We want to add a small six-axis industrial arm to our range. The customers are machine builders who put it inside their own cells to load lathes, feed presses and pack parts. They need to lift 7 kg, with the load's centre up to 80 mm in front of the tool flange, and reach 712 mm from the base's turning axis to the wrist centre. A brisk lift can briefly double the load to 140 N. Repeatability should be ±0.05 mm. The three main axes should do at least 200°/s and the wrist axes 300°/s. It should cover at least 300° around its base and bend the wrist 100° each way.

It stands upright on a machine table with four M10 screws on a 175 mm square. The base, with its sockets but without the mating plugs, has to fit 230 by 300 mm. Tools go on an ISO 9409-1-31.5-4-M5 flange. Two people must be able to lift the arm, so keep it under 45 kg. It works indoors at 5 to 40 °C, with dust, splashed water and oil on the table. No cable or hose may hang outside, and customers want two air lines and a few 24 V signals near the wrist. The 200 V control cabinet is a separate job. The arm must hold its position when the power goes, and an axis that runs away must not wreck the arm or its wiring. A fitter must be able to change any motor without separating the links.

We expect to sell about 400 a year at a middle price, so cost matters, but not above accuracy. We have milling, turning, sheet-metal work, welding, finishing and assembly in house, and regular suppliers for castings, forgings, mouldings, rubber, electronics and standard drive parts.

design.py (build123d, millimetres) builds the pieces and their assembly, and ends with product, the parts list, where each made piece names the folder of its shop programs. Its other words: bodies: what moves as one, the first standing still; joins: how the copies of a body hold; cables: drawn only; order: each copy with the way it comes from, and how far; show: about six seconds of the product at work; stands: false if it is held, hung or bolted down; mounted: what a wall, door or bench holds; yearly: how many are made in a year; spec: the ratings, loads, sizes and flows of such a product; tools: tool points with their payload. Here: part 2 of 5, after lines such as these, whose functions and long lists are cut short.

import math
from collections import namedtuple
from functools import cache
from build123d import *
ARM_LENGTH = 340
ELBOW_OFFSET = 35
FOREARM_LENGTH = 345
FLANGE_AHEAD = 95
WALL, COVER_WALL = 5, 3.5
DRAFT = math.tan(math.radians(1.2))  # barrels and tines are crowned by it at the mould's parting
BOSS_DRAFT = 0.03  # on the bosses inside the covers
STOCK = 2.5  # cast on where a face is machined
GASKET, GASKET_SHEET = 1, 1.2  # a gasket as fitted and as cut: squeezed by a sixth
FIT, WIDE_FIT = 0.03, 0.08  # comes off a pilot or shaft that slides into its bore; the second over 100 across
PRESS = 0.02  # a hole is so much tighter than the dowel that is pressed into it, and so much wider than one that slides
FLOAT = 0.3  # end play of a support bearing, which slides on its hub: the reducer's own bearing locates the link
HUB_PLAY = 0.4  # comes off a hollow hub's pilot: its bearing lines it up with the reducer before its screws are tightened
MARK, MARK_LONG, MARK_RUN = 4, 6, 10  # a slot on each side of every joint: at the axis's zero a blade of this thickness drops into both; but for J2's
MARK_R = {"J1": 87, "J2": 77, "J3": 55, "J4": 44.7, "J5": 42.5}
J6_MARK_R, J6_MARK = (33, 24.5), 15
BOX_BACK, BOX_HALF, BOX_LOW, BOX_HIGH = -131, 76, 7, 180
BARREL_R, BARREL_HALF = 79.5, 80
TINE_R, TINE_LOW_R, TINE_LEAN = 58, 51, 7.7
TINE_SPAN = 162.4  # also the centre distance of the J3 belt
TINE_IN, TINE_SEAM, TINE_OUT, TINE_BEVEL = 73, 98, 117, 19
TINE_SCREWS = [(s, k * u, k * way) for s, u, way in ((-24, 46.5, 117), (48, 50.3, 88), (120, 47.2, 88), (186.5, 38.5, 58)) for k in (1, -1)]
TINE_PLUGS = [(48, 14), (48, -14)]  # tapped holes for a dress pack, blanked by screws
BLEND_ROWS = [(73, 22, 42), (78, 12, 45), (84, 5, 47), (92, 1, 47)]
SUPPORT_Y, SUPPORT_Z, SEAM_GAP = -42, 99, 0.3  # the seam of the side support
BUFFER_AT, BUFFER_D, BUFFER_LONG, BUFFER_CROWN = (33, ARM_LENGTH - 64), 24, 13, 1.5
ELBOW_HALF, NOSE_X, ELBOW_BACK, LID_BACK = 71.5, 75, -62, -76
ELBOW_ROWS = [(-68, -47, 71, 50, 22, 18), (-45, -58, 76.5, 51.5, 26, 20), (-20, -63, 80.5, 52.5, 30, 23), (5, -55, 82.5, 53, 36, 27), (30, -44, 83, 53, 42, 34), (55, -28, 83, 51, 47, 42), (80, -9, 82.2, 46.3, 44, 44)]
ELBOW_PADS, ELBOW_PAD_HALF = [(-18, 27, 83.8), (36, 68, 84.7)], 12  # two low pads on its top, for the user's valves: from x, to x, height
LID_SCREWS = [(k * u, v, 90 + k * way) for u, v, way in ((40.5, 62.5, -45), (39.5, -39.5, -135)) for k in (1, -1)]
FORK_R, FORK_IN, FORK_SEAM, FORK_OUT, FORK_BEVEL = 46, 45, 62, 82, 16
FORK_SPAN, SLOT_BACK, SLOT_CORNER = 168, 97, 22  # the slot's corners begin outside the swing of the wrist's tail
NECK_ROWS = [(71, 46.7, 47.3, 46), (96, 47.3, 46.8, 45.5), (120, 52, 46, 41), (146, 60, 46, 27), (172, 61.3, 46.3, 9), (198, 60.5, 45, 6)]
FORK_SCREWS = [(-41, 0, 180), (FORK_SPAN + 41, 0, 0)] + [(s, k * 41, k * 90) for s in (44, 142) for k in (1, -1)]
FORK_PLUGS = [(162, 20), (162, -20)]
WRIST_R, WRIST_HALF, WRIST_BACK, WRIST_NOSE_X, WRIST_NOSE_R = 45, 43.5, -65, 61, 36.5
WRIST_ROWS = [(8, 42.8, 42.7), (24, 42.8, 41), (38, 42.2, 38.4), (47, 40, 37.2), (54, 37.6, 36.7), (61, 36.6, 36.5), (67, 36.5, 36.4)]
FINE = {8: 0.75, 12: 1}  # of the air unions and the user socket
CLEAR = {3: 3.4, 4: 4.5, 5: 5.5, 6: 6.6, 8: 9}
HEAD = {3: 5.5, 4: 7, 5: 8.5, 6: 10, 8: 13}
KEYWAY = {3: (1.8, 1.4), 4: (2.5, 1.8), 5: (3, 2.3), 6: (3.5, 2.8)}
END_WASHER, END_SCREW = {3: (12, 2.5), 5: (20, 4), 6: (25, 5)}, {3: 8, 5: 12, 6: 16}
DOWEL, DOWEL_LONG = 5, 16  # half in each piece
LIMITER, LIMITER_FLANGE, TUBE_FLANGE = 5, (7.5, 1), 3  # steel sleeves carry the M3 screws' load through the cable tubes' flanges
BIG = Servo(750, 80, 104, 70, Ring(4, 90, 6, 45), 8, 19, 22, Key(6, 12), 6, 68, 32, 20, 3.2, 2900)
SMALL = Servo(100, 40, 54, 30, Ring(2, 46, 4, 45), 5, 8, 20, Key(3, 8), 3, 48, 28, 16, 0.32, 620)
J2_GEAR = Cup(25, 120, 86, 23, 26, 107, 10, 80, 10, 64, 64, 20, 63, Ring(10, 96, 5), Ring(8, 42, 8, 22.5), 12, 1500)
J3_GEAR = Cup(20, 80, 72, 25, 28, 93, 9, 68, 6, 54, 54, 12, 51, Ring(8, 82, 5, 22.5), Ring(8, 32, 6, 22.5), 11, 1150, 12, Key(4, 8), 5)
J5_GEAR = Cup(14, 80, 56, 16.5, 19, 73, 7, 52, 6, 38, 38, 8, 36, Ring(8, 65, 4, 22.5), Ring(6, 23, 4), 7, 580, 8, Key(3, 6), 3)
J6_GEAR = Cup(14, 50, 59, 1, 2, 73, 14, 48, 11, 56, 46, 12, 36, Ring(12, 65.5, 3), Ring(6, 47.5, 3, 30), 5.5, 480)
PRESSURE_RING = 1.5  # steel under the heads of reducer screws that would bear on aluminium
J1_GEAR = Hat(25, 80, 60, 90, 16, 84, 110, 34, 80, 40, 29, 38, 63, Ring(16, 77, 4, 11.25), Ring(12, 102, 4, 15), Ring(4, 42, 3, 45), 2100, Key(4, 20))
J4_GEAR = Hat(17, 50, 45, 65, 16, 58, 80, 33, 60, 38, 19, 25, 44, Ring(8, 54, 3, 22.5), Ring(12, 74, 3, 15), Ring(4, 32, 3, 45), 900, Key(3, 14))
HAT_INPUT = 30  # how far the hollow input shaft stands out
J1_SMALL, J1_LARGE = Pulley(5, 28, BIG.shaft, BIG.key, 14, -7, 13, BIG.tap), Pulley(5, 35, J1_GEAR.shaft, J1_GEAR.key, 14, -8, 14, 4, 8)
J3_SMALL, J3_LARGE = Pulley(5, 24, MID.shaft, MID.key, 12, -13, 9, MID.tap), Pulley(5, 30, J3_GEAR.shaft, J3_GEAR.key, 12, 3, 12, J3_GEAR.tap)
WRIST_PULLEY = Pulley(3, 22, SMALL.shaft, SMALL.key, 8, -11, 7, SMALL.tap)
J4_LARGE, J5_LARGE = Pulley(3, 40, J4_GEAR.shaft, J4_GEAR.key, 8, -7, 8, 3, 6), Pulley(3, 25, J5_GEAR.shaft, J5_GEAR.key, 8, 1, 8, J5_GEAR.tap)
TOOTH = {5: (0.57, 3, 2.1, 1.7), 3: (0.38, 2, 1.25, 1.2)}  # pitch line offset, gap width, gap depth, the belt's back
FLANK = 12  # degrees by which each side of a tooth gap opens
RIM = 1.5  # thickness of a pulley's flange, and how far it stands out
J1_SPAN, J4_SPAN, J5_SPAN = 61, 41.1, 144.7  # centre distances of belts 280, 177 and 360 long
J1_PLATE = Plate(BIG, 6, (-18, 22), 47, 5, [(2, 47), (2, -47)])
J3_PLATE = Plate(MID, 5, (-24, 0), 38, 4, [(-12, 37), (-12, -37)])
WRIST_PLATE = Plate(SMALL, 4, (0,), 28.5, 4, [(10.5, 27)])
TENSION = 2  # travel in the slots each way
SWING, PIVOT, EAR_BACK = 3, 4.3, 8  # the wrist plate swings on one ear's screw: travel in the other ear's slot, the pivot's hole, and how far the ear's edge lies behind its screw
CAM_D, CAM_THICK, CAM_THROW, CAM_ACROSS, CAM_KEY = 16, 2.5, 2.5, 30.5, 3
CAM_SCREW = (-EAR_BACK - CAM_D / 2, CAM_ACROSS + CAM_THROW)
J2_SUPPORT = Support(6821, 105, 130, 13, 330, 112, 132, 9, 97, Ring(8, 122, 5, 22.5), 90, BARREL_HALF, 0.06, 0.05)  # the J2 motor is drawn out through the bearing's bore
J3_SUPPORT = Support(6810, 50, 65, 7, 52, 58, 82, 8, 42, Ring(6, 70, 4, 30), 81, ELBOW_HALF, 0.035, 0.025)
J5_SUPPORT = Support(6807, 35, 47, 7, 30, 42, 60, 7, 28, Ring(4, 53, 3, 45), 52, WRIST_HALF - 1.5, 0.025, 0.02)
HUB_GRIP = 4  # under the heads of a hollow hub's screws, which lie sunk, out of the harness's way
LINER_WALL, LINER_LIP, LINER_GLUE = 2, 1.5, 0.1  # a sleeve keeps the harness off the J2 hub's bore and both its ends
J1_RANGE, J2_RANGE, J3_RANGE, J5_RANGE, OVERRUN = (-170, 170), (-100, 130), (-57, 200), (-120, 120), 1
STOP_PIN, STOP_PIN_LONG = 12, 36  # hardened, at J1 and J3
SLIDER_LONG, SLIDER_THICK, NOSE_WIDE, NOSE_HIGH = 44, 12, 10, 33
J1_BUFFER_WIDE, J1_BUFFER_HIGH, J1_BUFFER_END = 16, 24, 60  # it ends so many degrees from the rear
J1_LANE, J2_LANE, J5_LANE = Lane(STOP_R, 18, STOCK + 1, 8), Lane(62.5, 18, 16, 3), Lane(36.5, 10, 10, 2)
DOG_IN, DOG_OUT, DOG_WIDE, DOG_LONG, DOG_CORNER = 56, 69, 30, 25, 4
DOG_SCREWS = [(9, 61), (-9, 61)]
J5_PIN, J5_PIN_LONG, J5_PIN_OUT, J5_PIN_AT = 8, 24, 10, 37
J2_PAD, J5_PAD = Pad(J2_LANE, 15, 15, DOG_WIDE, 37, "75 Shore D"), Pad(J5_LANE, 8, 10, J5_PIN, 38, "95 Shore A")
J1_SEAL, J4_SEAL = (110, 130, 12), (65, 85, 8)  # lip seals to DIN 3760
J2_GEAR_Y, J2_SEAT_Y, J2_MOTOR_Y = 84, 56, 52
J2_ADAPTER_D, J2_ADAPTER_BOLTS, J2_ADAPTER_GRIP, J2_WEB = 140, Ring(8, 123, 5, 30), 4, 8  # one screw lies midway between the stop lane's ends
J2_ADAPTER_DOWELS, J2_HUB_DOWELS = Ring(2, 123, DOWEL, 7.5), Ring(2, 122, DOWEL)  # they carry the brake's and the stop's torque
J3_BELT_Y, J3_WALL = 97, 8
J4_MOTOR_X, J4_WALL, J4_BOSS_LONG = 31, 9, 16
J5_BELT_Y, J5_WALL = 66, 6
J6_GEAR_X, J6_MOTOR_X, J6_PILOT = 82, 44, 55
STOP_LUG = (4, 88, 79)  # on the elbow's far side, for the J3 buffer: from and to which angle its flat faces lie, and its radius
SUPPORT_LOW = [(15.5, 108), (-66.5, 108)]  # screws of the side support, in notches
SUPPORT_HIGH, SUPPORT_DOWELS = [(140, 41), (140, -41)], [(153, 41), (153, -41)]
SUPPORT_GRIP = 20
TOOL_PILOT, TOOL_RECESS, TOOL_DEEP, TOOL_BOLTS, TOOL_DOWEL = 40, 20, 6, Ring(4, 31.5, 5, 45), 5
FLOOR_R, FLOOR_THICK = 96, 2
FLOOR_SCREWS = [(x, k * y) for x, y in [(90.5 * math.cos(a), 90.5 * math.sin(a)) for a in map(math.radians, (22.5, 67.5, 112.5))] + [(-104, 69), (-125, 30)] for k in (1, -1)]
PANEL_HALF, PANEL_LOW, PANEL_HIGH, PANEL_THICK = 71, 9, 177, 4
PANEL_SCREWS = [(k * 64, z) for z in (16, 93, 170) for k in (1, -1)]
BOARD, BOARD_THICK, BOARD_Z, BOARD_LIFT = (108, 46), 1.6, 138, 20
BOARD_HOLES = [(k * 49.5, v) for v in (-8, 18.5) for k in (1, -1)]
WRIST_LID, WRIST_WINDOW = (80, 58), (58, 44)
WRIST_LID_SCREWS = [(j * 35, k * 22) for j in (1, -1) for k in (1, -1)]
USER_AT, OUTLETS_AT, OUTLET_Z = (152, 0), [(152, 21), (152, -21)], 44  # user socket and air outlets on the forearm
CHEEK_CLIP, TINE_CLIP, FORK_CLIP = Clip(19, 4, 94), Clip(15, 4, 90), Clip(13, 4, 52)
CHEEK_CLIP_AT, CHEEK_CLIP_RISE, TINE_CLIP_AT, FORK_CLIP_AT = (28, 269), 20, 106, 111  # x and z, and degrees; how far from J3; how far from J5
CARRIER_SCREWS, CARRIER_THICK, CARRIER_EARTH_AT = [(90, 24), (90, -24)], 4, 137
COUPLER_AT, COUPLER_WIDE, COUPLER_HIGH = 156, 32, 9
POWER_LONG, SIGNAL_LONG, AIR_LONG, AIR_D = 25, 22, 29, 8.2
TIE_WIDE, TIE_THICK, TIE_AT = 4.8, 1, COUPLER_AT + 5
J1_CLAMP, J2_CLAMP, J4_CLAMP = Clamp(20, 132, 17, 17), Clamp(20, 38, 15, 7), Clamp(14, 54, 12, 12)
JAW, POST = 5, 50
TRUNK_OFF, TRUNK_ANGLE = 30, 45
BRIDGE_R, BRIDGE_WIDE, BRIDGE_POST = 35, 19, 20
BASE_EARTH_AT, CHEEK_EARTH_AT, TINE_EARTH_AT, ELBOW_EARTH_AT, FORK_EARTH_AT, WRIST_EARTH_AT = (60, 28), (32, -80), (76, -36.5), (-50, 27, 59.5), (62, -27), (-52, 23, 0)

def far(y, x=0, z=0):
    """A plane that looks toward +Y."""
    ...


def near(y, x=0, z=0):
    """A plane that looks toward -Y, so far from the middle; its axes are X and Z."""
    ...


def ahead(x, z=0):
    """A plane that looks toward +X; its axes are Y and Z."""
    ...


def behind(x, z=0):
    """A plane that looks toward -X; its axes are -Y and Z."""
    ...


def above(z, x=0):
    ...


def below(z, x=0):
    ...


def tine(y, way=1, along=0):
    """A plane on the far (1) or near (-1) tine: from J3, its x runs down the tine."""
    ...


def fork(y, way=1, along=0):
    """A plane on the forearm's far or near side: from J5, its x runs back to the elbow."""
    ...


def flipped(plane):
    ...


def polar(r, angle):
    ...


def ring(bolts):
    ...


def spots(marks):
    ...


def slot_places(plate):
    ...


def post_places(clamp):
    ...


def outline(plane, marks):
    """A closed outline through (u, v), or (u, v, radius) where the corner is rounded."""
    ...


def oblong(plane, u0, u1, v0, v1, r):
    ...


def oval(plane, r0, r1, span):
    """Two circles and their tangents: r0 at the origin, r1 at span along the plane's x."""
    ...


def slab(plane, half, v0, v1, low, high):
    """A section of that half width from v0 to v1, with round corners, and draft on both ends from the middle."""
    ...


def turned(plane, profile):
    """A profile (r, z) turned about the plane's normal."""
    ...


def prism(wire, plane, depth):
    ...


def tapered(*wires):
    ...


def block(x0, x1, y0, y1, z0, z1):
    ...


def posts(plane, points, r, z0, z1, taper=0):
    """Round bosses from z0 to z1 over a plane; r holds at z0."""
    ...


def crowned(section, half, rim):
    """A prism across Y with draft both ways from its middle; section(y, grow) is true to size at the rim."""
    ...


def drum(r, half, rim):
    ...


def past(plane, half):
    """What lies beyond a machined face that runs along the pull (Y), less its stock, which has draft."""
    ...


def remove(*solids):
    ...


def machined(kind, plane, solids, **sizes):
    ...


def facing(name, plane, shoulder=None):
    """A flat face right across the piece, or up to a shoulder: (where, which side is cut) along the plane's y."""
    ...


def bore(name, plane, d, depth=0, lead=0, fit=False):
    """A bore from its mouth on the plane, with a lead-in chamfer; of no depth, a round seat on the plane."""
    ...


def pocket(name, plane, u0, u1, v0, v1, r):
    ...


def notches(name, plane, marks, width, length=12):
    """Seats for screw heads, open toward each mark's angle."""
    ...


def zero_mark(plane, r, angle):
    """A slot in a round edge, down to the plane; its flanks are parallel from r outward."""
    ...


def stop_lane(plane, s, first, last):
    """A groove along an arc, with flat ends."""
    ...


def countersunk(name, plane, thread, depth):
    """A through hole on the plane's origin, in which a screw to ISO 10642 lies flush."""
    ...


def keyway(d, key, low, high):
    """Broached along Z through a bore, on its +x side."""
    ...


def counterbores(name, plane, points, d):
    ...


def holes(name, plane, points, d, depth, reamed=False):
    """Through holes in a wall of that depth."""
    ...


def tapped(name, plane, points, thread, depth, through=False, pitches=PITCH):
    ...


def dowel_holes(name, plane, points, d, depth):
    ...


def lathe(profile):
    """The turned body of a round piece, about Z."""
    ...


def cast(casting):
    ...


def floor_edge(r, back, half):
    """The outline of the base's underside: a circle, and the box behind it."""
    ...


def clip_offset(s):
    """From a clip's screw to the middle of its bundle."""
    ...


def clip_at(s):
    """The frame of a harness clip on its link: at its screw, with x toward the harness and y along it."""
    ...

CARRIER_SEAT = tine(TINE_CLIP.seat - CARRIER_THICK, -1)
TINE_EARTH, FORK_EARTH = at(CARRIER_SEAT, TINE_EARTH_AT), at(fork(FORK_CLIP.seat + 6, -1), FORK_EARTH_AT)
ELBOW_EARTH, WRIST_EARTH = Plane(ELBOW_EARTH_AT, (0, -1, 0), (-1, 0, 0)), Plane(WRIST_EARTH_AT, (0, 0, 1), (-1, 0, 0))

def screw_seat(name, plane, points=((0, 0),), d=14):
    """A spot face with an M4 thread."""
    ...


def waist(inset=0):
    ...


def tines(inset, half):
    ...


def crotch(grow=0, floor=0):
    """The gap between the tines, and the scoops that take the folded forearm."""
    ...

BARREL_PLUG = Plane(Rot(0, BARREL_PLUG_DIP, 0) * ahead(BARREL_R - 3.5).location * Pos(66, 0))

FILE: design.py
@cache
def arm_whole():
    """Upper arm and side support before they are parted: body and room."""
    out, seat, low = TINE_SEAM + STOCK, J3_SUPPORT.seat, tine(0, 1, TINE_SPAN).origin
    with BuildPart() as body:
        add(tines(0, out))
        add(waist())
        add(drum(BARREL_R, BARREL_HALF + STOCK, BARREL_HALF))
        for way in (1, -1):
            add(Solid.make_loft([Wire.make_circle(r, far(way * y, low.X - 2, low.Z - drop).rotated((0, 90, 0))) for y, drop, r in BLEND_ROWS]))
    with BuildPart() as room:
        add(tines(WALL, out + 15))
        motor = tine(0, 1, TINE_SPAN)
        remove(tine(0).location * block(100, 250, -70, 70, TINE_IN - 1, seat + STOCK) - prism(oblong(motor, -32 - TENSION, 32 + TENSION, -32, 32, 8), motor, 100))
        add(waist(WALL))
        remove(crotch(WALL - 0.5, 6.5))
        for way, flange in ((1, J3_GEAR.flange), (-1, J3_SUPPORT.flange)):
            remove(*posts(tine(0, way), [(0, 0)], flange / 2 + 1, TINE_IN + 1, seat + STOCK))
            remove(*posts(tine(0, way), TINE_SCREWS, 5.5, TINE_IN + 4, out - 0.5))
        remove(*posts(CARRIER_SEAT, CARRIER_SCREWS + [TINE_EARTH_AT], 6, -10, STOCK), *posts(far(0, *BUFFER_AT), [(0, 0)], STOP_PIN - 1, TINE_IN + 1, TINE_SEAM - 3))
        remove(*posts(near(TINE_IN, 0, ARM_LENGTH), [(-MARK_R["J3"], 0)], 6, 1, MARK_LONG + 4))  # behind the zero mark
        for way in (1, -1):
            remove(prism(oblong(tine(-SUPPORT_Y - 16, -1), 133, 159, *sorted((way * 34, way * 50)), 6), tine(0, -1), SUPPORT_GRIP + 16 + STOCK))
        for x, z in SUPPORT_LOW:
            wall = 1 if x > 0 else -1
            remove(prism(oblong(near(-SUPPORT_Y - 16), *sorted((x - wall * 9, x + wall * 20)), SUPPORT_Z - 6, z + 9, 7), near(0), 60))
        r, bearing = BARREL_R - WALL, J2_SUPPORT.outer / 2
        remove(*posts(far(0), [(0, 0)], BARREL_R - 1, J2_SEAT_Y - 12, 90), *posts(far(0), [(0, 0)], BARREL_R - 1, -90, -64))
        ends = BARREL_HALF + STOCK + 18
        add(turned(far(0), [(0, -ends), (bearing - 3.5, -ends), (bearing - 2.5, -83), (bearing - 2.5, -69.5), (bearing - 6, -69.5), (bearing - 6, -63), (r + 0.4, -63, 4), (r + 1.7, 0), (r + 0.6, J2_SEAT_Y - 13, 4),
                            (J2_SUPPORT.pilot / 2 - STOCK, J2_SEAT_Y - 13), (J2_SUPPORT.pilot / 2 - STOCK, J2_SEAT_Y + STOCK), (67, J2_SEAT_Y + STOCK), (67, 83), (66, ends), (0, ends)]))
    with BuildPart() as gap:
        add(crotch())
        for way, d in ((1, J3_GEAR.body), (-1, J3_SUPPORT.pilot)):
            add(posts(tine(0, way), [(0, 0)], d / 2 - STOCK, 60, seat + STOCK))
    return body.part.solid(), room.part.solid(), gap.part.solid()


def support_side(grow, lean):
    """The space of the side support: beyond its face and over its seam."""
    across, y, z = ahead(-150), SUPPORT_Y + grow, SUPPORT_Z - grow
    return prism(outline(across, [(y, z), (-150, z + lean * (150 + y) * DRAFT), (-150, 500), (y, 500)]), across, 300)


@cache
def arm_casting():
    body, room, gap = arm_whole()
    return (body - support_side(-STOCK, -1)).solid(), [max((room - support_side(-STOCK - 0.2, -1)).solids(), key=lambda s: s.volume), gap]


def make_upper_arm():
    with BuildPart() as p:
        cast(arm_casting())
        seat = tine(J3_SUPPORT.seat)
        facing("COVER FACE", tine(TINE_SEAM))
        bore("BARREL END", far(BARREL_HALF), 2 * BARREL_R + 4)
        bore("ADAPTER ROOM", far(BARREL_HALF), J2_ADAPTER_D + 3, BARREL_HALF - J2_SEAT_Y, 0.5)
        bore("ADAPTER PILOT", far(J2_SEAT_Y), J2_SUPPORT.pilot, 14, 0.5, fit=True)
        tapped("ADAPTER", far(J2_SEAT_Y), ring(J2_ADAPTER_BOLTS), 5, 13, through=True)
        dowel_holes("ADAPTER DOWELS", far(J2_SEAT_Y), ring(J2_ADAPTER_DOWELS), DOWEL - PRESS, DOWEL_LONG / 2)
        bore("REDUCER SEAT", seat, J3_GEAR.flange + 3.5)
        bore("REDUCER PILOT", seat, J3_GEAR.body, J3_SUPPORT.seat - TINE_IN + 1, 0.5, fit=True)
        tapped("REDUCER", seat, ring(J3_GEAR.mount), 5, J3_SUPPORT.seat - TINE_IN, through=True)
        motor = tine(J3_SUPPORT.seat, 1, TINE_SPAN)
        pocket("MOTOR PLATE SEAT", motor, -35, 17, -45, 45, 7)
        pocket("MOTOR PLATE SEAT", motor, -20, 34, -32.5, 32.5, 9)
        tapped("MOTOR PLATE", motor, slot_places(J3_PLATE), J3_PLATE.screw, 9, through=True)
        dowel_holes("STOP PIN", far(TINE_SEAM - 3, *BUFFER_AT), [(0, 0)], STOP_PIN - PRESS, TINE_SEAM - TINE_IN - 1)
        zero_mark(far(BARREL_HALF - MARK_LONG), MARK_R["J2"], 0)
        tapped("COVER", tine(TINE_SEAM), spots(TINE_SCREWS), 4, 8.5)
        bore("BARREL END", near(BARREL_HALF), 2 * BARREL_R + 4)
        bore("BEARING SEAT", near(BARREL_HALF), J2_SUPPORT.outer - J2_SUPPORT.tight, J2_SUPPORT.wide, 1, fit=True)
        bore("BEARING SHOULDER", near(BARREL_HALF - J2_SUPPORT.wide), J2_SUPPORT.outer - 7, 5)
        facing("SIDE SUPPORT FACE", near(-SUPPORT_Y), (SUPPORT_Z - SEAM_GAP, 1))
        tapped("SIDE SUPPORT", near(-SUPPORT_Y), SUPPORT_LOW, 5, 11.5)
        tapped("SIDE SUPPORT", tine(-SUPPORT_Y, -1), SUPPORT_HIGH, 5, 11.5)
        dowel_holes("DOWELS", tine(-SUPPORT_Y, -1), SUPPORT_DOWELS, DOWEL - PRESS, DOWEL_LONG / 2)
        counterbores("GAUGE POINT SEAT", BARREL_PLUG, [(0, 0)], 8)
        tapped("GAUGE POINT", BARREL_PLUG, [(0, 0)], 4, 7, through=True)
    return p.part


@cache
def support_casting():
    body, room, gap = arm_whole()
    inner = support_side(STOCK + 0.2, 1)
    return (body & support_side(STOCK, 1)).solid(), [max((room & inner).solids(), key=lambda s: s.volume), gap]


def make_side_support():
    with BuildPart() as p:
        cast(support_casting())
        seat, grip = tine(J3_SUPPORT.seat, -1), -SUPPORT_Y + SUPPORT_GRIP
        facing("JOINT FACE", far(SUPPORT_Y))
        pocket("SEAM", far(-85), -105, 55, -SUPPORT_Z, 30 - SUPPORT_Z, 11)
        dowel_holes("DOWELS", flipped(tine(-SUPPORT_Y, -1)), SUPPORT_DOWELS, DOWEL + PRESS, DOWEL_LONG / 2 + 1)
        zero_mark(far(-TINE_IN - MARK_LONG, 0, ARM_LENGTH), MARK_R["J3"], 180)
        facing("COVER FACE", tine(TINE_SEAM, -1))
        bore("HUB SEAT", seat, J3_SUPPORT.flange + 4)
        bore("HUB PILOT", seat, J3_SUPPORT.pilot, J3_SUPPORT.seat - TINE_IN + 1, 0.5, fit=True)
        tapped("HUB", seat, ring(J3_SUPPORT.bolts), 4, J3_SUPPORT.seat - TINE_IN, through=True)
        tapped("COVER", tine(TINE_SEAM, -1), spots(TINE_SCREWS), 4, 8.5)
        notches("SCREW NOTCHES", near(grip), [(x, z, 0 if x > 0 else 180) for x, z in SUPPORT_LOW], 10)
        holes("SCREWS", near(grip), SUPPORT_LOW, CLEAR[5], SUPPORT_GRIP)
        counterbores("SCREW SEATS", tine(grip, -1), SUPPORT_HIGH, 10)
        holes("SCREWS", tine(grip, -1), SUPPORT_HIGH, CLEAR[5], SUPPORT_GRIP)
        screw_seat("CARRIER AND EARTH", CARRIER_SEAT, CARRIER_SCREWS + [TINE_EARTH_AT])
    return p.part


def pan(section, high, bevel, inset):
    """A cover on z = 0: a skirt, a bevel and a flat, with the edges between them rounded."""
    rows = [(-2 - inset / 10, inset - 0.1), (5 - inset * 0.45, inset + 0.2), (high - inset, bevel + inset * 0.4)]
    solid = tapered(*(section(above(z), shrink) for z, shrink in rows))
    for (z, _), r in zip(rows[1:], (8, 14)):
        solid = solid.fillet(r - inset, [e for e in solid.edges() if abs(e.center().Z - z) < 0.01])
    return solid


def cover_casting(section, high, bevel, marks, thread, plugs):
    with BuildPart() as room:
        add(pan(section, high, bevel, COVER_WALL))
        remove(*posts(Plane.XY, marks, thread + 2, -1.5, high, BOSS_DRAFT), *posts(Plane.XY, plugs, 4.5, high - 8.5, high, 0.15))
    return pan(section, high, bevel, 0), [room.part.solid()]


def cover(casting, high, marks, thread, plugs):
    with BuildPart() as p:
        cast(casting)
        facing("RIM", below(0))
        notches("SCREW NOTCHES", above(4), marks, 2 * thread)
        holes("SCREWS", above(4), spots(marks), CLEAR[thread], 4)
        if plugs:
            counterbores("BLANKING SCREW SEATS", above(high - 3.5), plugs, 8)
            tapped("DRESS PACK", above(high - 3.5), plugs, 4, 5, through=True)
    return p.part


TINE_COVER, FORK_COVER, LID = TINE_OUT - TINE_SEAM - GASKET, FORK_OUT - FORK_SEAM - GASKET, ELBOW_BACK - GASKET - LID_BACK


def tine_edge(plane, inset):
    return oval(plane, TINE_R - inset, TINE_LOW_R - inset, TINE_SPAN)


def fork_edge(plane, inset):
    return oval(plane, FORK_R - inset, FORK_R - inset, FORK_SPAN)


def lid_edge(plane, inset):
    return outline(plane, [(k * (50.3 - inset), v, r - inset) for k, v, r in ((-1, inset - 49.4, 23), (1, inset - 49.4, 23), (1, 71.7 - inset, 19), (-1, 71.7 - inset, 19))])


@cache
def arm_cover_casting():
    return cover_casting(tine_edge, TINE_COVER, TINE_BEVEL, TINE_SCREWS, 4, TINE_PLUGS)


def make_arm_cover():
    return cover(arm_cover_casting(), TINE_COVER, TINE_SCREWS, 4, TINE_PLUGS)


@cache
def forearm_cover_casting():
    return cover_casting(fork_edge, FORK_COVER, FORK_BEVEL, FORK_SCREWS, 3, FORK_PLUGS)


def make_forearm_cover():
    return cover(forearm_cover_casting(), FORK_COVER, FORK_SCREWS, 3, FORK_PLUGS)


@cache
def elbow_lid_casting():
    return cover_casting(lid_edge, LID, 10, LID_SCREWS, 3, [])


def make_elbow_lid():
    return cover(elbow_lid_casting(), LID, LID_SCREWS, 3, [])


def elbow_body(inset=0):
    return Solid.make_loft([slab(ahead(x), half - inset, z0 + inset * 1.15, z1 - inset, low - inset, high - inset) for x, z0, z1, half, low, high in ELBOW_ROWS])


def j4_plate_seat():
    return Plane((J4_MOTOR_X + WRIST_PLATE.thick, 0, ELBOW_OFFSET - J4_SPAN), (0, 0, -1), (-1, 0, 0))


J4_BOSSES = [(u, -v) for u, v in slot_places(WRIST_PLATE) + [CAM_SCREW]]  # the seat looks the other way from the plate
ELBOW_POSTS = Plane((NOSE_X - J4_WALL, 0, ELBOW_OFFSET), (0, 0, 1), (-1, 0, 0))
J3_FACE = J3_SUPPORT.seat - J3_GEAR.face
CHIN_PLUG = Plane(Pos(62, 0, -17.5) * Rot(0, 142, 0))


@cache
def elbow_casting():
    out, wall, inner = ELBOW_HALF + STOCK, NOSE_X - J4_WALL, J3_FACE - J3_WALL
    with BuildPart() as body:
        add(drum(TINE_R - 0.5, out, ELBOW_HALF))
        add(elbow_body())
        for way in (1, -1):  # the blend from the barrel into the body; it meets both in an edge
            add(Solid.make_loft([Wire.make_circle(r, far(way * y, lift * 0.6, lift).rotated((0, 130, 0))) for y, lift, r in ((44, 17, 53), (52, 11, 53), (60, 6.5, 53), (70, 2, 53))]))
        for x0, x1, top in ELBOW_PADS:
            add(crowned(lambda y, grow: oblong(near(-y), x0 - grow, x1 + grow, top - 8, top + grow, 1.5), ELBOW_PAD_HALF, ELBOW_PAD_HALF))
        first, last, r = STOP_LUG
        lug = lambda y, d: outline(near(-y), [polar(40, first + d), polar(r - d, first + d), (*polar((r - d) / math.cos(math.radians((last - first) / 2 - d)), (first + last) / 2), r - d - 1), polar(r - d, last - d), polar(40, last - d)])
        add(tapered(lug(30, 0), lug(ELBOW_HALF - 1, 1)))
        remove(past(ahead(NOSE_X), 47), past(behind(ELBOW_BACK), 50))
    with BuildPart() as room:
        add(elbow_body(WALL))
        add(turned(far(0), [(0, -50), (TINE_R - WALL - 0.5, -50, 6), (TINE_R - WALL + 0.5, 0), (TINE_R - WALL - 0.5, inner + 2, 6), (0, inner + 2)]))
        remove(block(wall - STOCK, 200, -99, 99, -99, 99), *posts(far(0), [(0, 0)], 25, inner - STOCK, 60, 0.4))
        remove(*posts(behind(ELBOW_BACK), LID_SCREWS, 5, 1.5, -14))
        for u, v in J4_BOSSES:
            remove(prism(oblong(j4_plate_seat().offset(STOCK), u - 6, u + 6, *sorted((v - math.copysign(6, v), math.copysign(60, v))), 5), j4_plate_seat(), -J4_BOSS_LONG))
        remove(*posts(CHIN_PLUG, [(0, 0)], 6, -5, 3), prism(oblong(ELBOW_EARTH.offset(STOCK), -5.5, 5.5, -5.5, 20, 5), ELBOW_EARTH, -17))
        add(turned(ahead(0, ELBOW_OFFSET), [(0, 50), (J4_GEAR.pilot / 2 - STOCK, 50), (J4_GEAR.pilot / 2 - STOCK, NOSE_X + 22), (0, NOSE_X + 23)]))
        bearing = J3_SUPPORT.outer / 2
        add(turned(near(0), [(0, 40), (40, 40), (40, 56, 3), (bearing - 5, 60), (bearing - 5, 67), (bearing - 2.5, 67), (bearing - 2.5, out + 1), (bearing - 3.5, out + 18), (0, out + 18)]))
    recess = turned(far(0), [(0, J3_FACE + STOCK), (J3_GEAR.hub / 2 - STOCK, J3_FACE + STOCK), (J3_GEAR.hub / 2 - STOCK, J3_FACE + 4.5), (J3_GEAR.body / 2 - 1.5, J3_FACE + 4.5), (J3_GEAR.body / 2 - 2.5, out + 18), (0, out + 18)])
    return body.part.solid(), [room.part.solid(), recess]


def make_elbow_housing():
    with BuildPart() as p:
        cast(elbow_casting())
        facing("BARREL END", far(ELBOW_HALF))
        bore("REDUCER ROOM", far(ELBOW_HALF), J3_GEAR.body + 2, ELBOW_HALF - J3_FACE - 2, 0.5)
        bore("OUTPUT PILOT", far(J3_FACE + 2), J3_GEAR.hub, 2, 0.4, fit=True)
        holes("OUTPUT SCREWS", far(J3_FACE), ring(J3_GEAR.out), CLEAR[6], J3_WALL)
        facing("BARREL END", near(ELBOW_HALF))
        bore("BEARING SEAT", near(ELBOW_HALF), J3_SUPPORT.outer - J3_SUPPORT.tight, J3_SUPPORT.wide, 0.5, fit=True)
        bore("BEARING SHOULDER", near(ELBOW_HALF - J3_SUPPORT.wide), J3_SUPPORT.outer - 5, 8)
        bore("SCREW SEAT", near(J3_WALL - J3_FACE), 45)
        zero_mark(near(ELBOW_HALF - MARK_LONG), MARK_R["J3"], 180)
        facing("NOSE", ahead(NOSE_X))
        bore("REDUCER PILOT", ahead(NOSE_X, ELBOW_OFFSET), J4_GEAR.pilot, J4_WALL + STOCK + 1, 0.5, fit=True)
        holes("REDUCER SCREWS", ahead(NOSE_X, ELBOW_OFFSET), ring(J4_GEAR.mount), CLEAR[3], J4_WALL)
        tapped("HARNESS POSTS", flipped(ELBOW_POSTS).offset(J4_WALL), post_places(J4_CLAMP), 4, J4_WALL, through=True)
        zero_mark(ahead(NOSE_X - MARK_LONG, ELBOW_OFFSET), MARK_R["J4"], 0)
        facing("LID FACE", behind(ELBOW_BACK))
        screw_seat("EARTH", ELBOW_EARTH, d=13)
        counterbores("HARNESS POST SEATS", ELBOW_POSTS, post_places(J4_CLAMP), 10)
        counterbores("SCREW SEATS", behind(NOSE_X - J4_WALL, ELBOW_OFFSET), ring(J4_GEAR.mount), 10)
        counterbores("SLOT AND CAM BOSSES", j4_plate_seat(), J4_BOSSES[::2], 22)
        counterbores("PIVOT BOSS", j4_plate_seat(), J4_BOSSES[1:2], 26)
        tapped("MOTOR PLATE", j4_plate_seat(), J4_BOSSES[:2], 4, 9.5)
        tapped("TENSION CAM", j4_plate_seat(), J4_BOSSES[2:], 4, J4_BOSS_LONG - STOCK, through=True)
        tapped("LID", behind(ELBOW_BACK), spots(LID_SCREWS), 3, 8.5)
        counterbores("GAUGE POINT SEAT", CHIN_PLUG, [(0, 0)], 8)
        tapped("GAUGE POINT", CHIN_PLUG, [(0, 0)], 4, 5, through=True)
    return p.part


def neck(inset=0):
    return Solid.make_loft([slab(ahead(x), half - inset, inset - high, high - inset, max(r - inset, 2), max(r - inset, 2)) for x, half, high, r in NECK_ROWS])


def wrist_slot(grow=0):
    plane = above(-54)
    back, half, r = FOREARM_LENGTH - SLOT_BACK - grow, FORK_IN + grow, SLOT_CORNER + grow
    return prism(outline(plane, [(back, -half, r), (FOREARM_LENGTH + 58, -half), (FOREARM_LENGTH + 58, half), (back, half, r)]), plane, 108)


NECK_X, J4_FACE = NOSE_X + 1, NOSE_X + J4_GEAR.high
J5_PIN_SEAT = fork(FORK_IN - J5_PIN_OUT + J5_PIN_LONG, -1, J5_PIN_AT)  # the pin is pressed in flush


@cache
def forearm_casting():
    out, seat = FORK_SEAM + STOCK, J5_SUPPORT.seat
    forks = lambda inset, half: crowned(lambda y, grow: fork_edge(fork(y), inset - grow), half, FORK_SEAM)
    with BuildPart() as body:
        add(forks(0, out))
        add(neck())
        remove(past(behind(NECK_X), 47))
    with BuildPart() as room:
        add(neck(WALL) & block(J4_FACE + 9, 300, -70, 70, -70, 70))
        add(forks(WALL, out + 15))
        remove(wrist_slot(WALL))
        motor = fork(0, 1, J5_SPAN)
        remove(fork(0).location * block(60, J5_SPAN + 12, -60, 60, FORK_IN + 0.5, seat + STOCK) - prism(oblong(motor, -22 - TENSION, 40, -21.5, 21.5, 5), motor, 100))
        for way, flange in ((1, J5_GEAR.flange), (-1, J5_SUPPORT.flange)):
            remove(*posts(fork(0, way), [(0, 0)], flange / 2 - 0.5, FORK_IN + 1, seat + STOCK))
            remove(*posts(fork(0, way), FORK_SCREWS, 5, FORK_IN + 2, out - 0.5))
        remove(*posts(clip_at(FORK_CLIP), [(0, 0)], 5, -30, STOCK), *posts(FORK_EARTH, [(0, 0)], 5, -11, STOCK), block(USER_AT[0] - 11, USER_AT[0] + 11, -29, 29, OUTLET_Z - 6, 50))
        remove(*posts(J5_PIN_SEAT, [(0, 0)], J5_PIN + 1, J5_PIN_OUT + 1 - J5_PIN_LONG, 0))
        remove(*posts(far(FORK_IN, FOREARM_LENGTH, MARK_R["J5"] - 2), [(0, 0)], 6, 1, MARK_LONG + 3))  # behind the zero mark
        r = J4_GEAR.outer / 2 - 2
        add(turned(ahead(0), [(0, NECK_X - 26), (r, NECK_X - 24), (r, J4_FACE - STOCK), (J4_GEAR.cap / 2 - STOCK, J4_FACE - STOCK), (J4_GEAR.cap / 2 - STOCK, J4_FACE + 12), (0, J4_FACE + 12)]))
    with BuildPart() as gap:
        add(wrist_slot())
        for way, d in ((1, J5_GEAR.body), (-1, J5_SUPPORT.pilot)):
            add(posts(fork(0, way), [(0, 0)], d / 2 - STOCK, 30, seat + STOCK))
    return body.part.solid(), [room.part.solid(), gap.part.solid()]


def make_forearm():
    with BuildPart() as p:
        cast(forearm_casting())
        for way, flange, pilot, bolts in ((1, J5_GEAR.flange, J5_GEAR.body, J5_GEAR.mount), (-1, J5_SUPPORT.flange, J5_SUPPORT.pilot, J5_SUPPORT.bolts)):
            seat = fork(J5_SUPPORT.seat, way)
            facing("COVER FACE", fork(FORK_SEAM, way))
            bore("FLANGE SEAT", seat, flange + 1.5)
            bore("J5 PILOT", seat, pilot, J5_SUPPORT.seat - FORK_IN + 1, 0.5, fit=True)
            tapped("FLANGE", seat, ring(bolts), bolts.thread, J5_SUPPORT.seat - FORK_IN, through=True)
            tapped("COVER", fork(FORK_SEAM, way), spots(FORK_SCREWS), 3, 8.5)
        motor = fork(J5_SUPPORT.seat, 1, J5_SPAN)
        pocket("MOTOR PLATE SEAT", motor, -27, 20, -36, 36, 7)
        tapped("MOTOR PLATE", motor, slot_places(WRIST_PLATE), 4, 6.5, through=True)
        screw_seat("CLIP", clip_at(FORK_CLIP), d=12)
        screw_seat("EARTH", FORK_EARTH, d=12)
        dowel_holes("STOP PIN", J5_PIN_SEAT, [(0, 0)], J5_PIN - PRESS, J5_PIN_LONG - J5_PIN_OUT + 2)
        notches("ZERO MARK", above(MARK_R["J5"], FOREARM_LENGTH), [(0, FORK_IN + MARK_LONG - MARK / 2, -90)], MARK, MARK_LONG + 1)
        facing("NECK", behind(NECK_X))
        notches("ZERO MARK", far(MARK_R["J4"]), [(NECK_X + MARK_LONG - MARK / 2, 0, 180)], MARK, MARK_RUN)
        bore("SEAL SEAT", behind(NECK_X), J4_SEAL[1], J4_SEAL[2], 0.5, fit=True)
        bore("REDUCER ROOM", behind(NECK_X + J4_SEAL[2]), J4_GEAR.outer + 1, J4_FACE - NECK_X - J4_SEAL[2])
        bore("OUTPUT PILOT", behind(J4_FACE), J4_GEAR.cap, 10, 0.5, fit=True)
        tapped("OUTPUT", behind(J4_FACE), ring(J4_GEAR.out), 3, 9, through=True)
        counterbores("SOCKET SEAT", above(OUTLET_Z), [USER_AT], 20)
        counterbores("OUTLET SEATS", above(OUTLET_Z), OUTLETS_AT, 13)
        tapped("USER SOCKET", above(OUTLET_Z), [USER_AT], 12, 6, through=True, pitches=FINE)
        tapped("AIR OUTLETS", above(OUTLET_Z), OUTLETS_AT, 8, 6, through=True, pitches=FINE)
    return p.part


def wrist_edge(plane, grow, back):
    r, tail = WRIST_R + grow, 43 + grow
    return outline(plane, [(r, -r, r - 1), (r, r, r - 1), (back - grow, tail, 12 + grow), (back - grow, -tail, 12 + grow)])


J5_FACE = J5_SUPPORT.seat - J5_GEAR.face
J5_STRIKES = [180 + k * (J5_RANGE[1] + OVERRUN) for k in (-1, 1)]  # where the pin stands in the lane as it meets each pad


def lane_ends(pad, strikes):
    return strikes[0] - pad.end, strikes[1] + pad.end

@cache
def wrist_casting():
    inner, end = J5_FACE - J5_WALL, WRIST_HALF + STOCK
    with BuildPart() as body:
        add(crowned(lambda y, grow: wrist_edge(near(-y), grow, WRIST_BACK - 2), end, WRIST_HALF))
        add(Solid.make_loft([Wire([Edge.make_ellipse(half, high, ahead(x))]) for x, half, high in WRIST_ROWS]))
        remove(past(ahead(WRIST_NOSE_X), WRIST_NOSE_R))
    with BuildPart() as room:
        add(crowned(lambda y, grow: wrist_edge(near(-y), grow - WALL, WRIST_BACK + 1), WRIST_HALF - WALL, WRIST_HALF))
        remove(*posts(far(0), [(0, 0)], 19, inner - STOCK, J5_FACE - 2, 2), *posts(far(0), [(0, 0)], 34, J5_FACE - 3, 50), *posts(near(0), [(0, 0)], J5_SUPPORT.outer / 2 + 4, 32, 50))
        remove(*posts(near(0), [(0, 0)], J5_LANE.r + J5_LANE.wide / 2 + WALL, WRIST_HALF - J5_LANE.deep - 3.5, 50))  # under the stop lane
        remove(*posts(far(WRIST_HALF, 0, MARK_R["J5"] - 2), [(0, 0)], 8, -MARK_LONG - 4, 0))  # behind the zero mark
        remove(*posts(behind(WRIST_BACK), WRIST_LID_SCREWS, 4.5, -12, 0), prism(oblong(WRIST_EARTH.offset(STOCK), -4.5, 4.2, -4.5, 20, 4), WRIST_EARTH, -16))
        r = J6_PILOT / 2
        add(turned(ahead(0), [(0, 22), (r + 1, 22), (r + 1, J6_MOTOR_X - 3), (r - 2, J6_MOTOR_X), (r - 2, WRIST_NOSE_X + 22), (0, WRIST_NOSE_X + 23)]))
        r = J5_SUPPORT.outer / 2 - 4.5
        add(turned(near(0), [(0, 30), (r, 30), (r, end + 1), (r - 1, end + 16), (0, end + 16)]))
        add(tapered(*(slab(behind(x), WRIST_WINDOW[0] / 2 - less, -WRIST_WINDOW[1] / 2, WRIST_WINDOW[1] / 2, 6, 6) for x, less in ((WRIST_BACK + 10, 0), (WRIST_BACK - 20, 1)))))
    r = J5_GEAR.body / 2 - 1.5
    recess = turned(far(0), [(0, J5_FACE + 4), (r, J5_FACE + 4), (r - 1, end + 16), (0, end + 16)])
    return body.part.solid(), [room.part.solid(), recess]


def make_wrist_body():
    with BuildPart() as p:
        cast(wrist_casting())
        facing("SIDE", far(WRIST_HALF))
        bore("REDUCER ROOM", far(WRIST_HALF), J5_GEAR.body + 2, WRIST_HALF - J5_FACE - 2, 0.5)
        bore("OUTPUT PILOT", far(J5_FACE + 2), J5_GEAR.hub, 2, 0.4, fit=True)
        holes("OUTPUT SCREWS", far(J5_FACE), ring(J5_GEAR.out), CLEAR[4], J5_WALL)
        zero_mark(far(WRIST_HALF - MARK_LONG), MARK_R["J5"], -90)
        facing("SIDE", near(WRIST_HALF))
        stop_lane(near(WRIST_HALF), J5_LANE, *lane_ends(J5_PAD, J5_STRIKES))
        bore("BEARING FACE", near(J5_SUPPORT.end), J5_SUPPORT.outer + 6)
        bore("BEARING SEAT", near(J5_SUPPORT.end), J5_SUPPORT.outer - J5_SUPPORT.tight, J5_SUPPORT.wide, 0.5, fit=True)
        bore("BEARING SHOULDER", near(J5_SUPPORT.end - J5_SUPPORT.wide), J5_SUPPORT.outer - 4, 4)
        bore("SCREW SEAT", near(J5_WALL - J5_FACE), 33)
        facing("NOSE", ahead(WRIST_NOSE_X))
        bore("ADAPTER PILOT", ahead(WRIST_NOSE_X), J6_PILOT, WRIST_NOSE_X - J6_MOTOR_X + 3, 0.5, fit=True)
        tapped("J6 REDUCER", ahead(WRIST_NOSE_X), ring(J6_GEAR.mount), 3, 10)
        facing("LID FACE", behind(WRIST_BACK))
        tapped("LID", behind(WRIST_BACK), WRIST_LID_SCREWS, 3, 7)
        screw_seat("EARTH", WRIST_EARTH, d=11)
    return p.part


def hub(s):
    """A hollow hub: its flange is screwed to a cheek on z = 0, and its journal carries the bearing of the next link."""
    pilot, journal, r, face = (s.pilot - HUB_PLAY) / 2, (s.inner - s.slide) / 2, s.bore / 2, s.end - s.seat + FLOAT
    end, collar = s.end - s.seat - s.wide, round(s.inner / 2 + 1 + s.wide / 12, 1)
    with BuildPart() as p:
        lathe([(r + 1.5, s.thick), (s.flange / 2 - 0.5, s.thick), (s.flange / 2, s.thick - 0.5), (s.flange / 2, 0), (pilot, 0), (pilot, -5.5), (pilot - 0.5, -6), (collar, -6),
               (collar, face), (journal, face), (journal, end + 0.7), (journal - 0.7, end), (r + 1.5, end), (r, end + 1.5), (r, s.thick - 1.5)])
        notches("SCREW NOTCHES", above(HUB_GRIP), [(u, v, math.degrees(math.atan2(v, u))) for u, v in ring(s.bolts)], 2 * s.bolts.thread)
        holes("FLANGE SCREWS", above(HUB_GRIP), ring(s.bolts), CLEAR[s.bolts.thread], HUB_GRIP)
        tapped("JACKING SCREWS", above(s.thick), ring(s.bolts._replace(count=2, phase=0)), s.bolts.thread, s.thick, through=True)
    return p.part


def make_j2_hollow_hub():
    return hub(J2_SUPPORT)


def make_j2_hub_liner():
    """Bonded in the hub from its inner end; it stands proud of the flange, and its lip covers the journal's end."""
    s = J2_SUPPORT
    r, inner, lip, top, end = s.bore / 2 - LINER_GLUE, s.bore / 2 - LINER_WALL, s.inner / 2 - 0.5, s.thick + 1, s.end - s.seat - s.wide
    with BuildPart() as p:
        lathe([(inner + 1.2, top), (r - 0.3, top), (r, top - 0.3), (r, end), (lip, end), (lip, end - LINER_LIP + 0.5), (lip - 0.5, end - LINER_LIP), (inner + 1.5, end - LINER_LIP), (inner, end - LINER_LIP + 1.5), (inner, top - 2.5)])
    return p.part


def make_j3_hollow_hub():
    return hub(J3_SUPPORT)


def make_j5_hollow_hub():
    return hub(J5_SUPPORT)


J2_HUB_FLANGE = J2_SUPPORT.thick
J2_HUB_FACE = J2_GEAR_Y + J2_GEAR.face - J2_SUPPORT.seat


def make_j2_output_hub():
    """A cup that ties the J2 reducer's output to the far cheek."""
    g, s, face = J2_GEAR, J2_SUPPORT, J2_HUB_FACE
    pilot, cup, top = (s.pilot - WIDE_FIT) / 2, g.body / 2 + 6, face + J2_WEB
    with BuildPart() as p:
        lathe([(0, top), (cup - 3, top), (cup, top - 3), (cup, J2_HUB_FLANGE), (s.flange / 2 - 0.5, J2_HUB_FLANGE), (s.flange / 2, J2_HUB_FLANGE - 0.5), (s.flange / 2, 0), (pilot, 0), (pilot, -3.5), (pilot - 0.5, -4),
               (g.flange / 2, -4), (g.flange / 2, 1), (g.body / 2 + 1, 1), (g.body / 2 + 1, face - 2), (g.hub / 2 + 0.4, face - 2), (g.hub / 2, face - 1.6), (g.hub / 2, face), (0, face)])
        holes("OUTPUT SCREWS", above(top), ring(g.out), CLEAR[8], J2_WEB)
        holes("FLANGE AND DOG SCREWS", above(J2_HUB_FLANGE), ring(s.bolts) + DOG_SCREWS, CLEAR[5], J2_HUB_FLANGE)
        dowel_holes("DOWELS", above(J2_HUB_FLANGE), ring(J2_HUB_DOWELS), DOWEL + PRESS, J2_HUB_FLANGE + 0.5)
    return p.part


O_CORD, O_DEEP, O_WIDE = 1.5, 1.2, 2


def adapter_bore(motor, gear, high):
    """The inside of a motor adapter, from the reducer's face (z = high) down to the motor's (z = 0). At J2 the wave generator passes through it with the motor."""
    r, way = gear.pilot / 2, motor.pilot / 2
    return [(r + O_WIDE, high), (r + O_WIDE, high - O_DEEP), (r, high - O_DEEP), (r, high - gear.back - 0.5), (way, high - gear.back - 0.5), (way, 0.5), (way + 0.5, 0)]


J2_STRIKES = [90 - limit + k * OVERRUN for k, limit in zip((-1, 1), J2_RANGE[::-1])]  # where the dog stands in the lane as it meets each pad


def make_j2_motor_adapter():
    """What the stop lane leaves of its rim backs the two pads."""
    high, seat, pilot, r = J2_GEAR_Y - J2_GEAR.thick - J2_MOTOR_Y, J2_SEAT_Y - J2_MOTOR_Y, (J2_SUPPORT.pilot - WIDE_FIT) / 2, J2_ADAPTER_D / 2
    top, rim = BARREL_HALF - J2_MOTOR_Y, J2_GEAR.flange / 2 + 1
    with BuildPart() as p:
        lathe([(pilot - 0.7, 0), (pilot, 0.7), (pilot, seat), (r, seat), (r, top), (rim, top), (rim, high), *adapter_bore(BIG, J2_GEAR, high)])
        stop_lane(above(top), J2_LANE, *lane_ends(J2_PAD, J2_STRIKES))
        counterbores("SCREW SEATS", above(seat + J2_ADAPTER_GRIP), ring(J2_ADAPTER_BOLTS), 10)
        holes("BARREL SCREWS", above(seat + J2_ADAPTER_GRIP), ring(J2_ADAPTER_BOLTS), CLEAR[5], J2_ADAPTER_GRIP)
        dowel_holes("DOWELS", above(top - J2_LANE.deep), ring(J2_ADAPTER_DOWELS), DOWEL + PRESS, top - J2_LANE.deep - seat + 0.5)
        tapped("REDUCER", above(high), ring(J2_GEAR.mount), 5, 11.5)
        tapped("MOTOR", below(0), ring(BIG.bolts), 6, 10)
    return p.part


def cable_tube(gear, long):
    """Shields the harness from the fast input shaft; its pilot centres it in the reducer's output, and its flange is screwed to that on z = 0."""
    pilot, r, inner, flange = gear.bore / 2 - 0.05, gear.bore / 2 - 0.6, gear.bore / 2 - 2, gear.tube.circle / 2 + 4.5
    with BuildPart() as p:
        lathe([(inner + 1.5, TUBE_FLANGE), (flange - 0.3, TUBE_FLANGE), (flange, TUBE_FLANGE - 0.3), (flange, 0), (pilot, 0), (pilot, -4), (r, -5), (r, 0.3 - long), (r - 0.3, -long),
               (inner + 0.4, -long), (inner, 0.4 - long), (inner, TUBE_FLANGE - 1.5)])
        holes("COMPRESSION LIMITERS", above(TUBE_FLANGE), ring(gear.tube), LIMITER + 0.1, TUBE_FLANGE)
    return p.part


def make_j1_cable_tube():
    return cable_tube(J1_GEAR, J1_GEAR.top + HAT_INPUT + 2)


def make_j4_cable_tube():
    return cable_tube(J4_GEAR, J4_GEAR.top + HAT_INPUT + 2)


def tip_radius(pulley):
    return round(pulley.pitch * pulley.teeth / math.tau - TOOTH[pulley.pitch][0], 2)


def pulley(s):
    """A toothed pulley with one flange, under z = 0; the other pulley of its belt has its flange on the other side."""
    r, hole, (_, gap, deep, _) = tip_radius(s), s.bore / 2, TOOTH[s.pitch]
    if s.screw_long:  # the flange is thick enough for the set screws
        under, over = [(r + RIM, s.low)], []
    else:  # a hub reaches to the shaft's shoulder, and the end washer lies in a recess
        boss, recess = hole + KEYWAY[s.key.wide][1] + 3, END_WASHER[s.screw][0] / 2 + 0.5
        under = [(boss, s.low), (boss, -RIM), (r + RIM, -RIM)] if s.low < 0 else [(recess, s.low), (recess, -RIM), (r + RIM, -RIM)]
        over = [(recess, s.wide), (recess, s.high)] if s.high < s.wide else []
    with BuildPart() as p:
        lathe([(hole + 0.3, s.low), *under, (r + RIM, 0), (r, 0), (r, s.wide - 0.3), (r - 0.3, s.wide), *over, (hole + 0.3, s.high), (hole, s.high - 0.3), (hole, s.low + 0.3)])
        keyway(s.bore, s.key, s.low, s.high)
        for turn in (0, 90) if s.screw_long else ():
            tapped("SET SCREW", Plane(Rot(0, 0, turn) * ahead(r + RIM, s.low / 2).location), [(0, 0)], s.screw, r + RIM - hole, through=True)
        turns = [Plane(Rot(0, 0, 360 * (k + 0.5) / s.teeth) * Pos(r - deep + gap / 2, 0)) for k in range(s.teeth)]
        gaps = [prism(oval(t, gap / 2, gap / 2 + polar(deep, FLANK)[1], deep), t, s.wide + 1) for t in turns]
        machined("teeth", Plane.XY, gaps, name="TOOTH GAPS", count=s.teeth, d=gap, flank=FLANK, root=r - deep, tip=r, high=s.wide)
    return p.part


def make_j1_motor_pulley():
    return pulley(J1_SMALL)


def make_j1_input_pulley():
    return pulley(J1_LARGE)


def make_j3_motor_pulley():
    return pulley(J3_SMALL)


def make_j3_input_pulley():
    return pulley(J3_LARGE)


def make_j4_input_pulley():
    return pulley(J4_LARGE)


def make_j5_input_pulley():
    return pulley(J5_LARGE)


def make_wrist_pulley():
    return pulley(WRIST_PULLEY)


def make_j6_motor_adapter():
    high, seat, pilot = J6_GEAR_X - J6_GEAR.thick - J6_MOTOR_X, WRIST_NOSE_X - J6_MOTOR_X, (J6_PILOT - FIT) / 2
    with BuildPart() as p:
        lathe([(pilot - 0.7, 0), (pilot, 0.7), (pilot, seat), (WRIST_NOSE_R, seat), (WRIST_NOSE_R, high - 0.3), (WRIST_NOSE_R - 0.3, high), *adapter_bore(SMALL, J6_GEAR, high)])
        holes("REDUCER SCREWS", above(high), ring(J6_GEAR.mount), CLEAR[3], high - seat)
        zero_mark(above(high - MARK_LONG), J6_MARK_R[0], J6_MARK)
        tapped("MOTOR", below(0), ring(SMALL.bolts._replace(phase=-45)), 4, 8.5)
    return p.part


J6_FACE = J6_GEAR_X + J6_GEAR.face
TOOL_HIGH = FLANGE_AHEAD - J6_FACE
TOOL_COLLAR = TOOL_HIGH - TOOL_DEEP
COLLAR_SCREWS = J6_GEAR.out._replace(phase=J6_GEAR.out.phase + J6_MARK)  # the zero mark lies midway between two


def make_tool_flange():
    r, pilot, recess, spigot = J6_GEAR.hub / 2, (TOOL_PILOT - FIT) / 2, TOOL_RECESS / 2, (J6_GEAR.centre - FIT) / 2
    with BuildPart() as p:
        lathe([(0, -2), (spigot - 0.4, -2), (spigot, -1.6), (spigot, 0), (r, 0), (r, TOOL_COLLAR - 0.5), (r - 0.5, TOOL_COLLAR), (pilot, TOOL_COLLAR), (pilot, TOOL_HIGH - 0.5), (pilot - 0.5, TOOL_HIGH),
               (recess + 0.5, TOOL_HIGH), (recess, TOOL_HIGH - 0.5), (recess, TOOL_COLLAR), (0, TOOL_COLLAR)])
        counterbores("SCREW SEATS", above(TOOL_COLLAR - 3), ring(COLLAR_SCREWS), 6)
        holes("OUTPUT SCREWS", above(TOOL_COLLAR - 3), ring(COLLAR_SCREWS), CLEAR[3], TOOL_COLLAR - 3)
        tapped("TOOL", above(TOOL_HIGH), ring(TOOL_BOLTS), 5, TOOL_HIGH, through=True)
        dowel_holes("TOOL DOWEL", above(TOOL_HIGH), [(0, TOOL_BOLTS.circle / 2)], TOOL_DOWEL, 7)
        zero_mark(above(1.5), J6_MARK_R[1], J6_MARK)
    return p.part


# ================================================================ pieces cut from sheet
def motor_plate(s, edge, travel=TENSION, pivots=()):
    """The motor is screwed to its underside; the slots let it be moved along x to tension the belt."""
    with BuildPart() as p:
        add(prism(outline(Plane.XY, edge), Plane.XY, s.thick))
        with BuildSketch():
            Circle(s.motor.pilot / 2 + 0.1)
            for place in slot_places(s):
                with Locations(place):
                    if place in pivots:
                        Circle(PIVOT / 2)
                    else:
                        SlotCenterToCenter(2 * travel, CLEAR[s.screw])
            with Locations(*s.eyes):
                Circle(s.thick / 2)
        extrude(amount=s.thick, mode=Mode.SUBTRACT)
        tapped("MOTOR", above(s.thick), ring(s.motor.bolts), s.motor.bolts.thread, s.thick, through=True)
    return p.part


def make_j1_motor_plate():
    return motor_plate(J1_PLATE, [(-41, -41, 5), (-28, -56, 6), (32, -56, 6), (41, -41, 5), (41, 41, 5), (32, 56, 6), (-28, 56, 6), (-41, 41, 5)])


def make_j3_motor_plate():
    half = [(31, 30.5, 7), (14, 30.5, 3), (8, 44, 5), (-32, 44, 6)]
    return motor_plate(J3_PLATE, half + [(u, -v, r) for u, v, r in half[::-1]])


def make_wrist_motor_plate():
    """One ear turns on its screw. The other has the slot, an eye for a spring balance at J5, and the edge that J4's cam presses on."""
    slot_side = [(20.5, 20.5, 2), (16.5, 21, 1.5), (16.5, 35, 4), (-EAR_BACK, 35, 2), (-EAR_BACK, 21, 2), (-20.5, 20.5, 4)]
    pivot_side = [(-20.5, -20.5, 4), (-9, -22, 2), (-8, -35, 4), (8, -35, 4), (9, -22, 2), (20.5, -20.5, 4)]
    return motor_plate(WRIST_PLATE, slot_side + pivot_side, SWING, [(0, -WRIST_PLATE.across)])


def make_j4_tension_cam():
    """It turns on its screw, at the origin, which then clamps it; it is drawn in the middle of its throw."""
    with BuildPart() as p:
        with BuildSketch():
            with Locations((0, -CAM_THROW)):
                Circle(CAM_D / 2)
            Circle(PIVOT / 2, mode=Mode.SUBTRACT)
            with Locations((0, -CAM_THROW - CAM_D / 4)):
                RegularPolygon(CAM_KEY / 2 + 0.05, 6, major_radius=False, mode=Mode.SUBTRACT)
        extrude(amount=CAM_THICK)
    return p.part


def pressure_ring(bolts):
    """Spreads the load of a reducer's screws over the aluminium."""
    with BuildPart() as p:
        with BuildSketch():
            Circle((bolts.circle + HEAD[bolts.thread]) / 2 + 1)
            Circle((bolts.circle - HEAD[bolts.thread]) / 2 - 2, mode=Mode.SUBTRACT)
            with Locations(*ring(bolts)):
                Circle(CLEAR[bolts.thread] / 2, mode=Mode.SUBTRACT)
        extrude(amount=PRESSURE_RING)
    return p.part


def make_j1_pressure_ring():
    return pressure_ring(J1_GEAR.mount)


def make_j2_pressure_ring():
    return pressure_ring(J2_GEAR.out)


def make_j3_pressure_ring():
    return pressure_ring(J3_GEAR.out)


def make_j5_pressure_ring():
    return pressure_ring(J5_GEAR.out)


def end_washer(thread):
    """Clamps a pulley to its shaft's shoulder."""
    d, thick = END_WASHER[thread]
    with BuildPart() as p:
        with BuildSketch():
            Circle(d / 2)
        extrude(amount=thick)
        countersunk("END SCREW", above(thick), thread, thick)
    return p.part


def make_end_washer_m3():
    return end_washer(3)


def make_end_washer_m5():
    return end_washer(5)


def make_end_washer_m6():
    return end_washer(6)


def make_j1_stop_slider():
    """It stands on its edge; the shoulder's underside, just over its nose, keeps it from tipping."""
    half = [(SLIDER_LONG / 2, 0, 4), (SLIDER_LONG / 2, J1_BUFFER_HIGH - 1, 1), (NOSE_WIDE / 2, J1_BUFFER_HIGH - 1, 2), (NOSE_WIDE / 2, NOSE_HIGH, 1)]
    with BuildPart() as p:
        add(prism(outline(Plane.XY, half + [(-u, v, r) for u, v, r in half[::-1]]), Plane.XY, SLIDER_THICK))
    return p.part


def make_j2_stop_dog():
    """Screwed under the output hub's flange; the sides of the cheek's notch take its load."""
    with BuildPart() as p:
        half = [(DOG_WIDE / 2, DOG_IN, 1.5), (DOG_WIDE / 2, DOG_OUT, DOG_CORNER)]
        add(prism(outline(Plane.XY, half + [(-u, v, r) for u, v, r in half[::-1]]), Plane.XY, DOG_LONG))
        tapped("HUB", above(DOG_LONG), DOG_SCREWS, 5, DOG_LONG, through=True)
    return p.part


BRIDGE_POSTS, BRIDGE_JAW = [(0, k * BRIDGE_R) for k in (1, -1)], [(TRUNK_OFF, v) for _, v in post_places(J2_CLAMP)]


def make_j2_harness_bridge():
    """A bow from post to post round the motor's plugs; the trunk lies in its notch, on the x axis."""
    with BuildPart() as p:
        with BuildSketch() as face:
            SlotArc(Edge.make_circle(BRIDGE_R, start_angle=-90, end_angle=90), BRIDGE_WIDE)
            with Locations((TRUNK_OFF / 2, 0)):
                SlotCenterToCenter(TRUNK_OFF, J2_CLAMP.bore, mode=Mode.SUBTRACT)
            fillet([v for v in face.vertices() if v.X < TRUNK_OFF - 1 and abs(v.Y) < J2_CLAMP.bore / 2 + 1], 2)
            with Locations(*BRIDGE_POSTS):
                Circle(CLEAR[4] / 2, mode=Mode.SUBTRACT)
        extrude(amount=JAW)
        tapped("JAW", above(JAW), BRIDGE_JAW, 4, JAW, through=True)
    return p.part


def make_j3_harness_carrier():
    """A notch in each edge takes the tie."""
    with BuildPart() as p:
        add(prism(oblong(Plane.XY, CARRIER_SCREWS[0][0] - 7, COUPLER_AT + POWER_LONG / 2 + 1, -COUPLER_WIDE - TIE_THICK, COUPLER_WIDE + TIE_THICK, 4), Plane.XY, CARRIER_THICK))
        with BuildSketch():
            with Locations(*CARRIER_SCREWS):
                Circle(CLEAR[4] / 2)
            with Locations(*((TIE_AT, k * (COUPLER_WIDE + TIE_THICK)) for k in (1, -1))):
                Rectangle(TIE_WIDE + 1, 2 * TIE_THICK)
        extrude(amount=CARRIER_THICK, mode=Mode.SUBTRACT)
        tapped("CLIP AND EARTH", above(CARRIER_THICK), [(TINE_CLIP_AT, -clip_offset(TINE_CLIP).X), (CARRIER_EARTH_AT, 0)], 4, CARRIER_THICK, through=True)
    return p.part


def make_bottom_plate():
    with BuildPart() as p:
        add(prism(floor_edge(FLOOR_R, BOX_BACK, BOX_HALF - 0.5), Plane.XY, FLOOR_THICK))
        remove(*posts(Plane.XY, FLOOR_SCREWS, CLEAR[3] / 2, 0, FLOOR_THICK))
    return p.part


def panel_face():
    with BuildSketch() as s:
        with Locations((0, (PANEL_LOW + PANEL_HIGH) / 2)):
            RectangleRounded(2 * PANEL_HALF, PANEL_HIGH - PANEL_LOW, 5)
        with Locations(*PANEL_SCREWS):
            Circle(CLEAR[4] / 2, mode=Mode.SUBTRACT)
    return s.sketch


SPACERS_AT = [(u, BOARD_Z + v) for u, v in BOARD_HOLES]
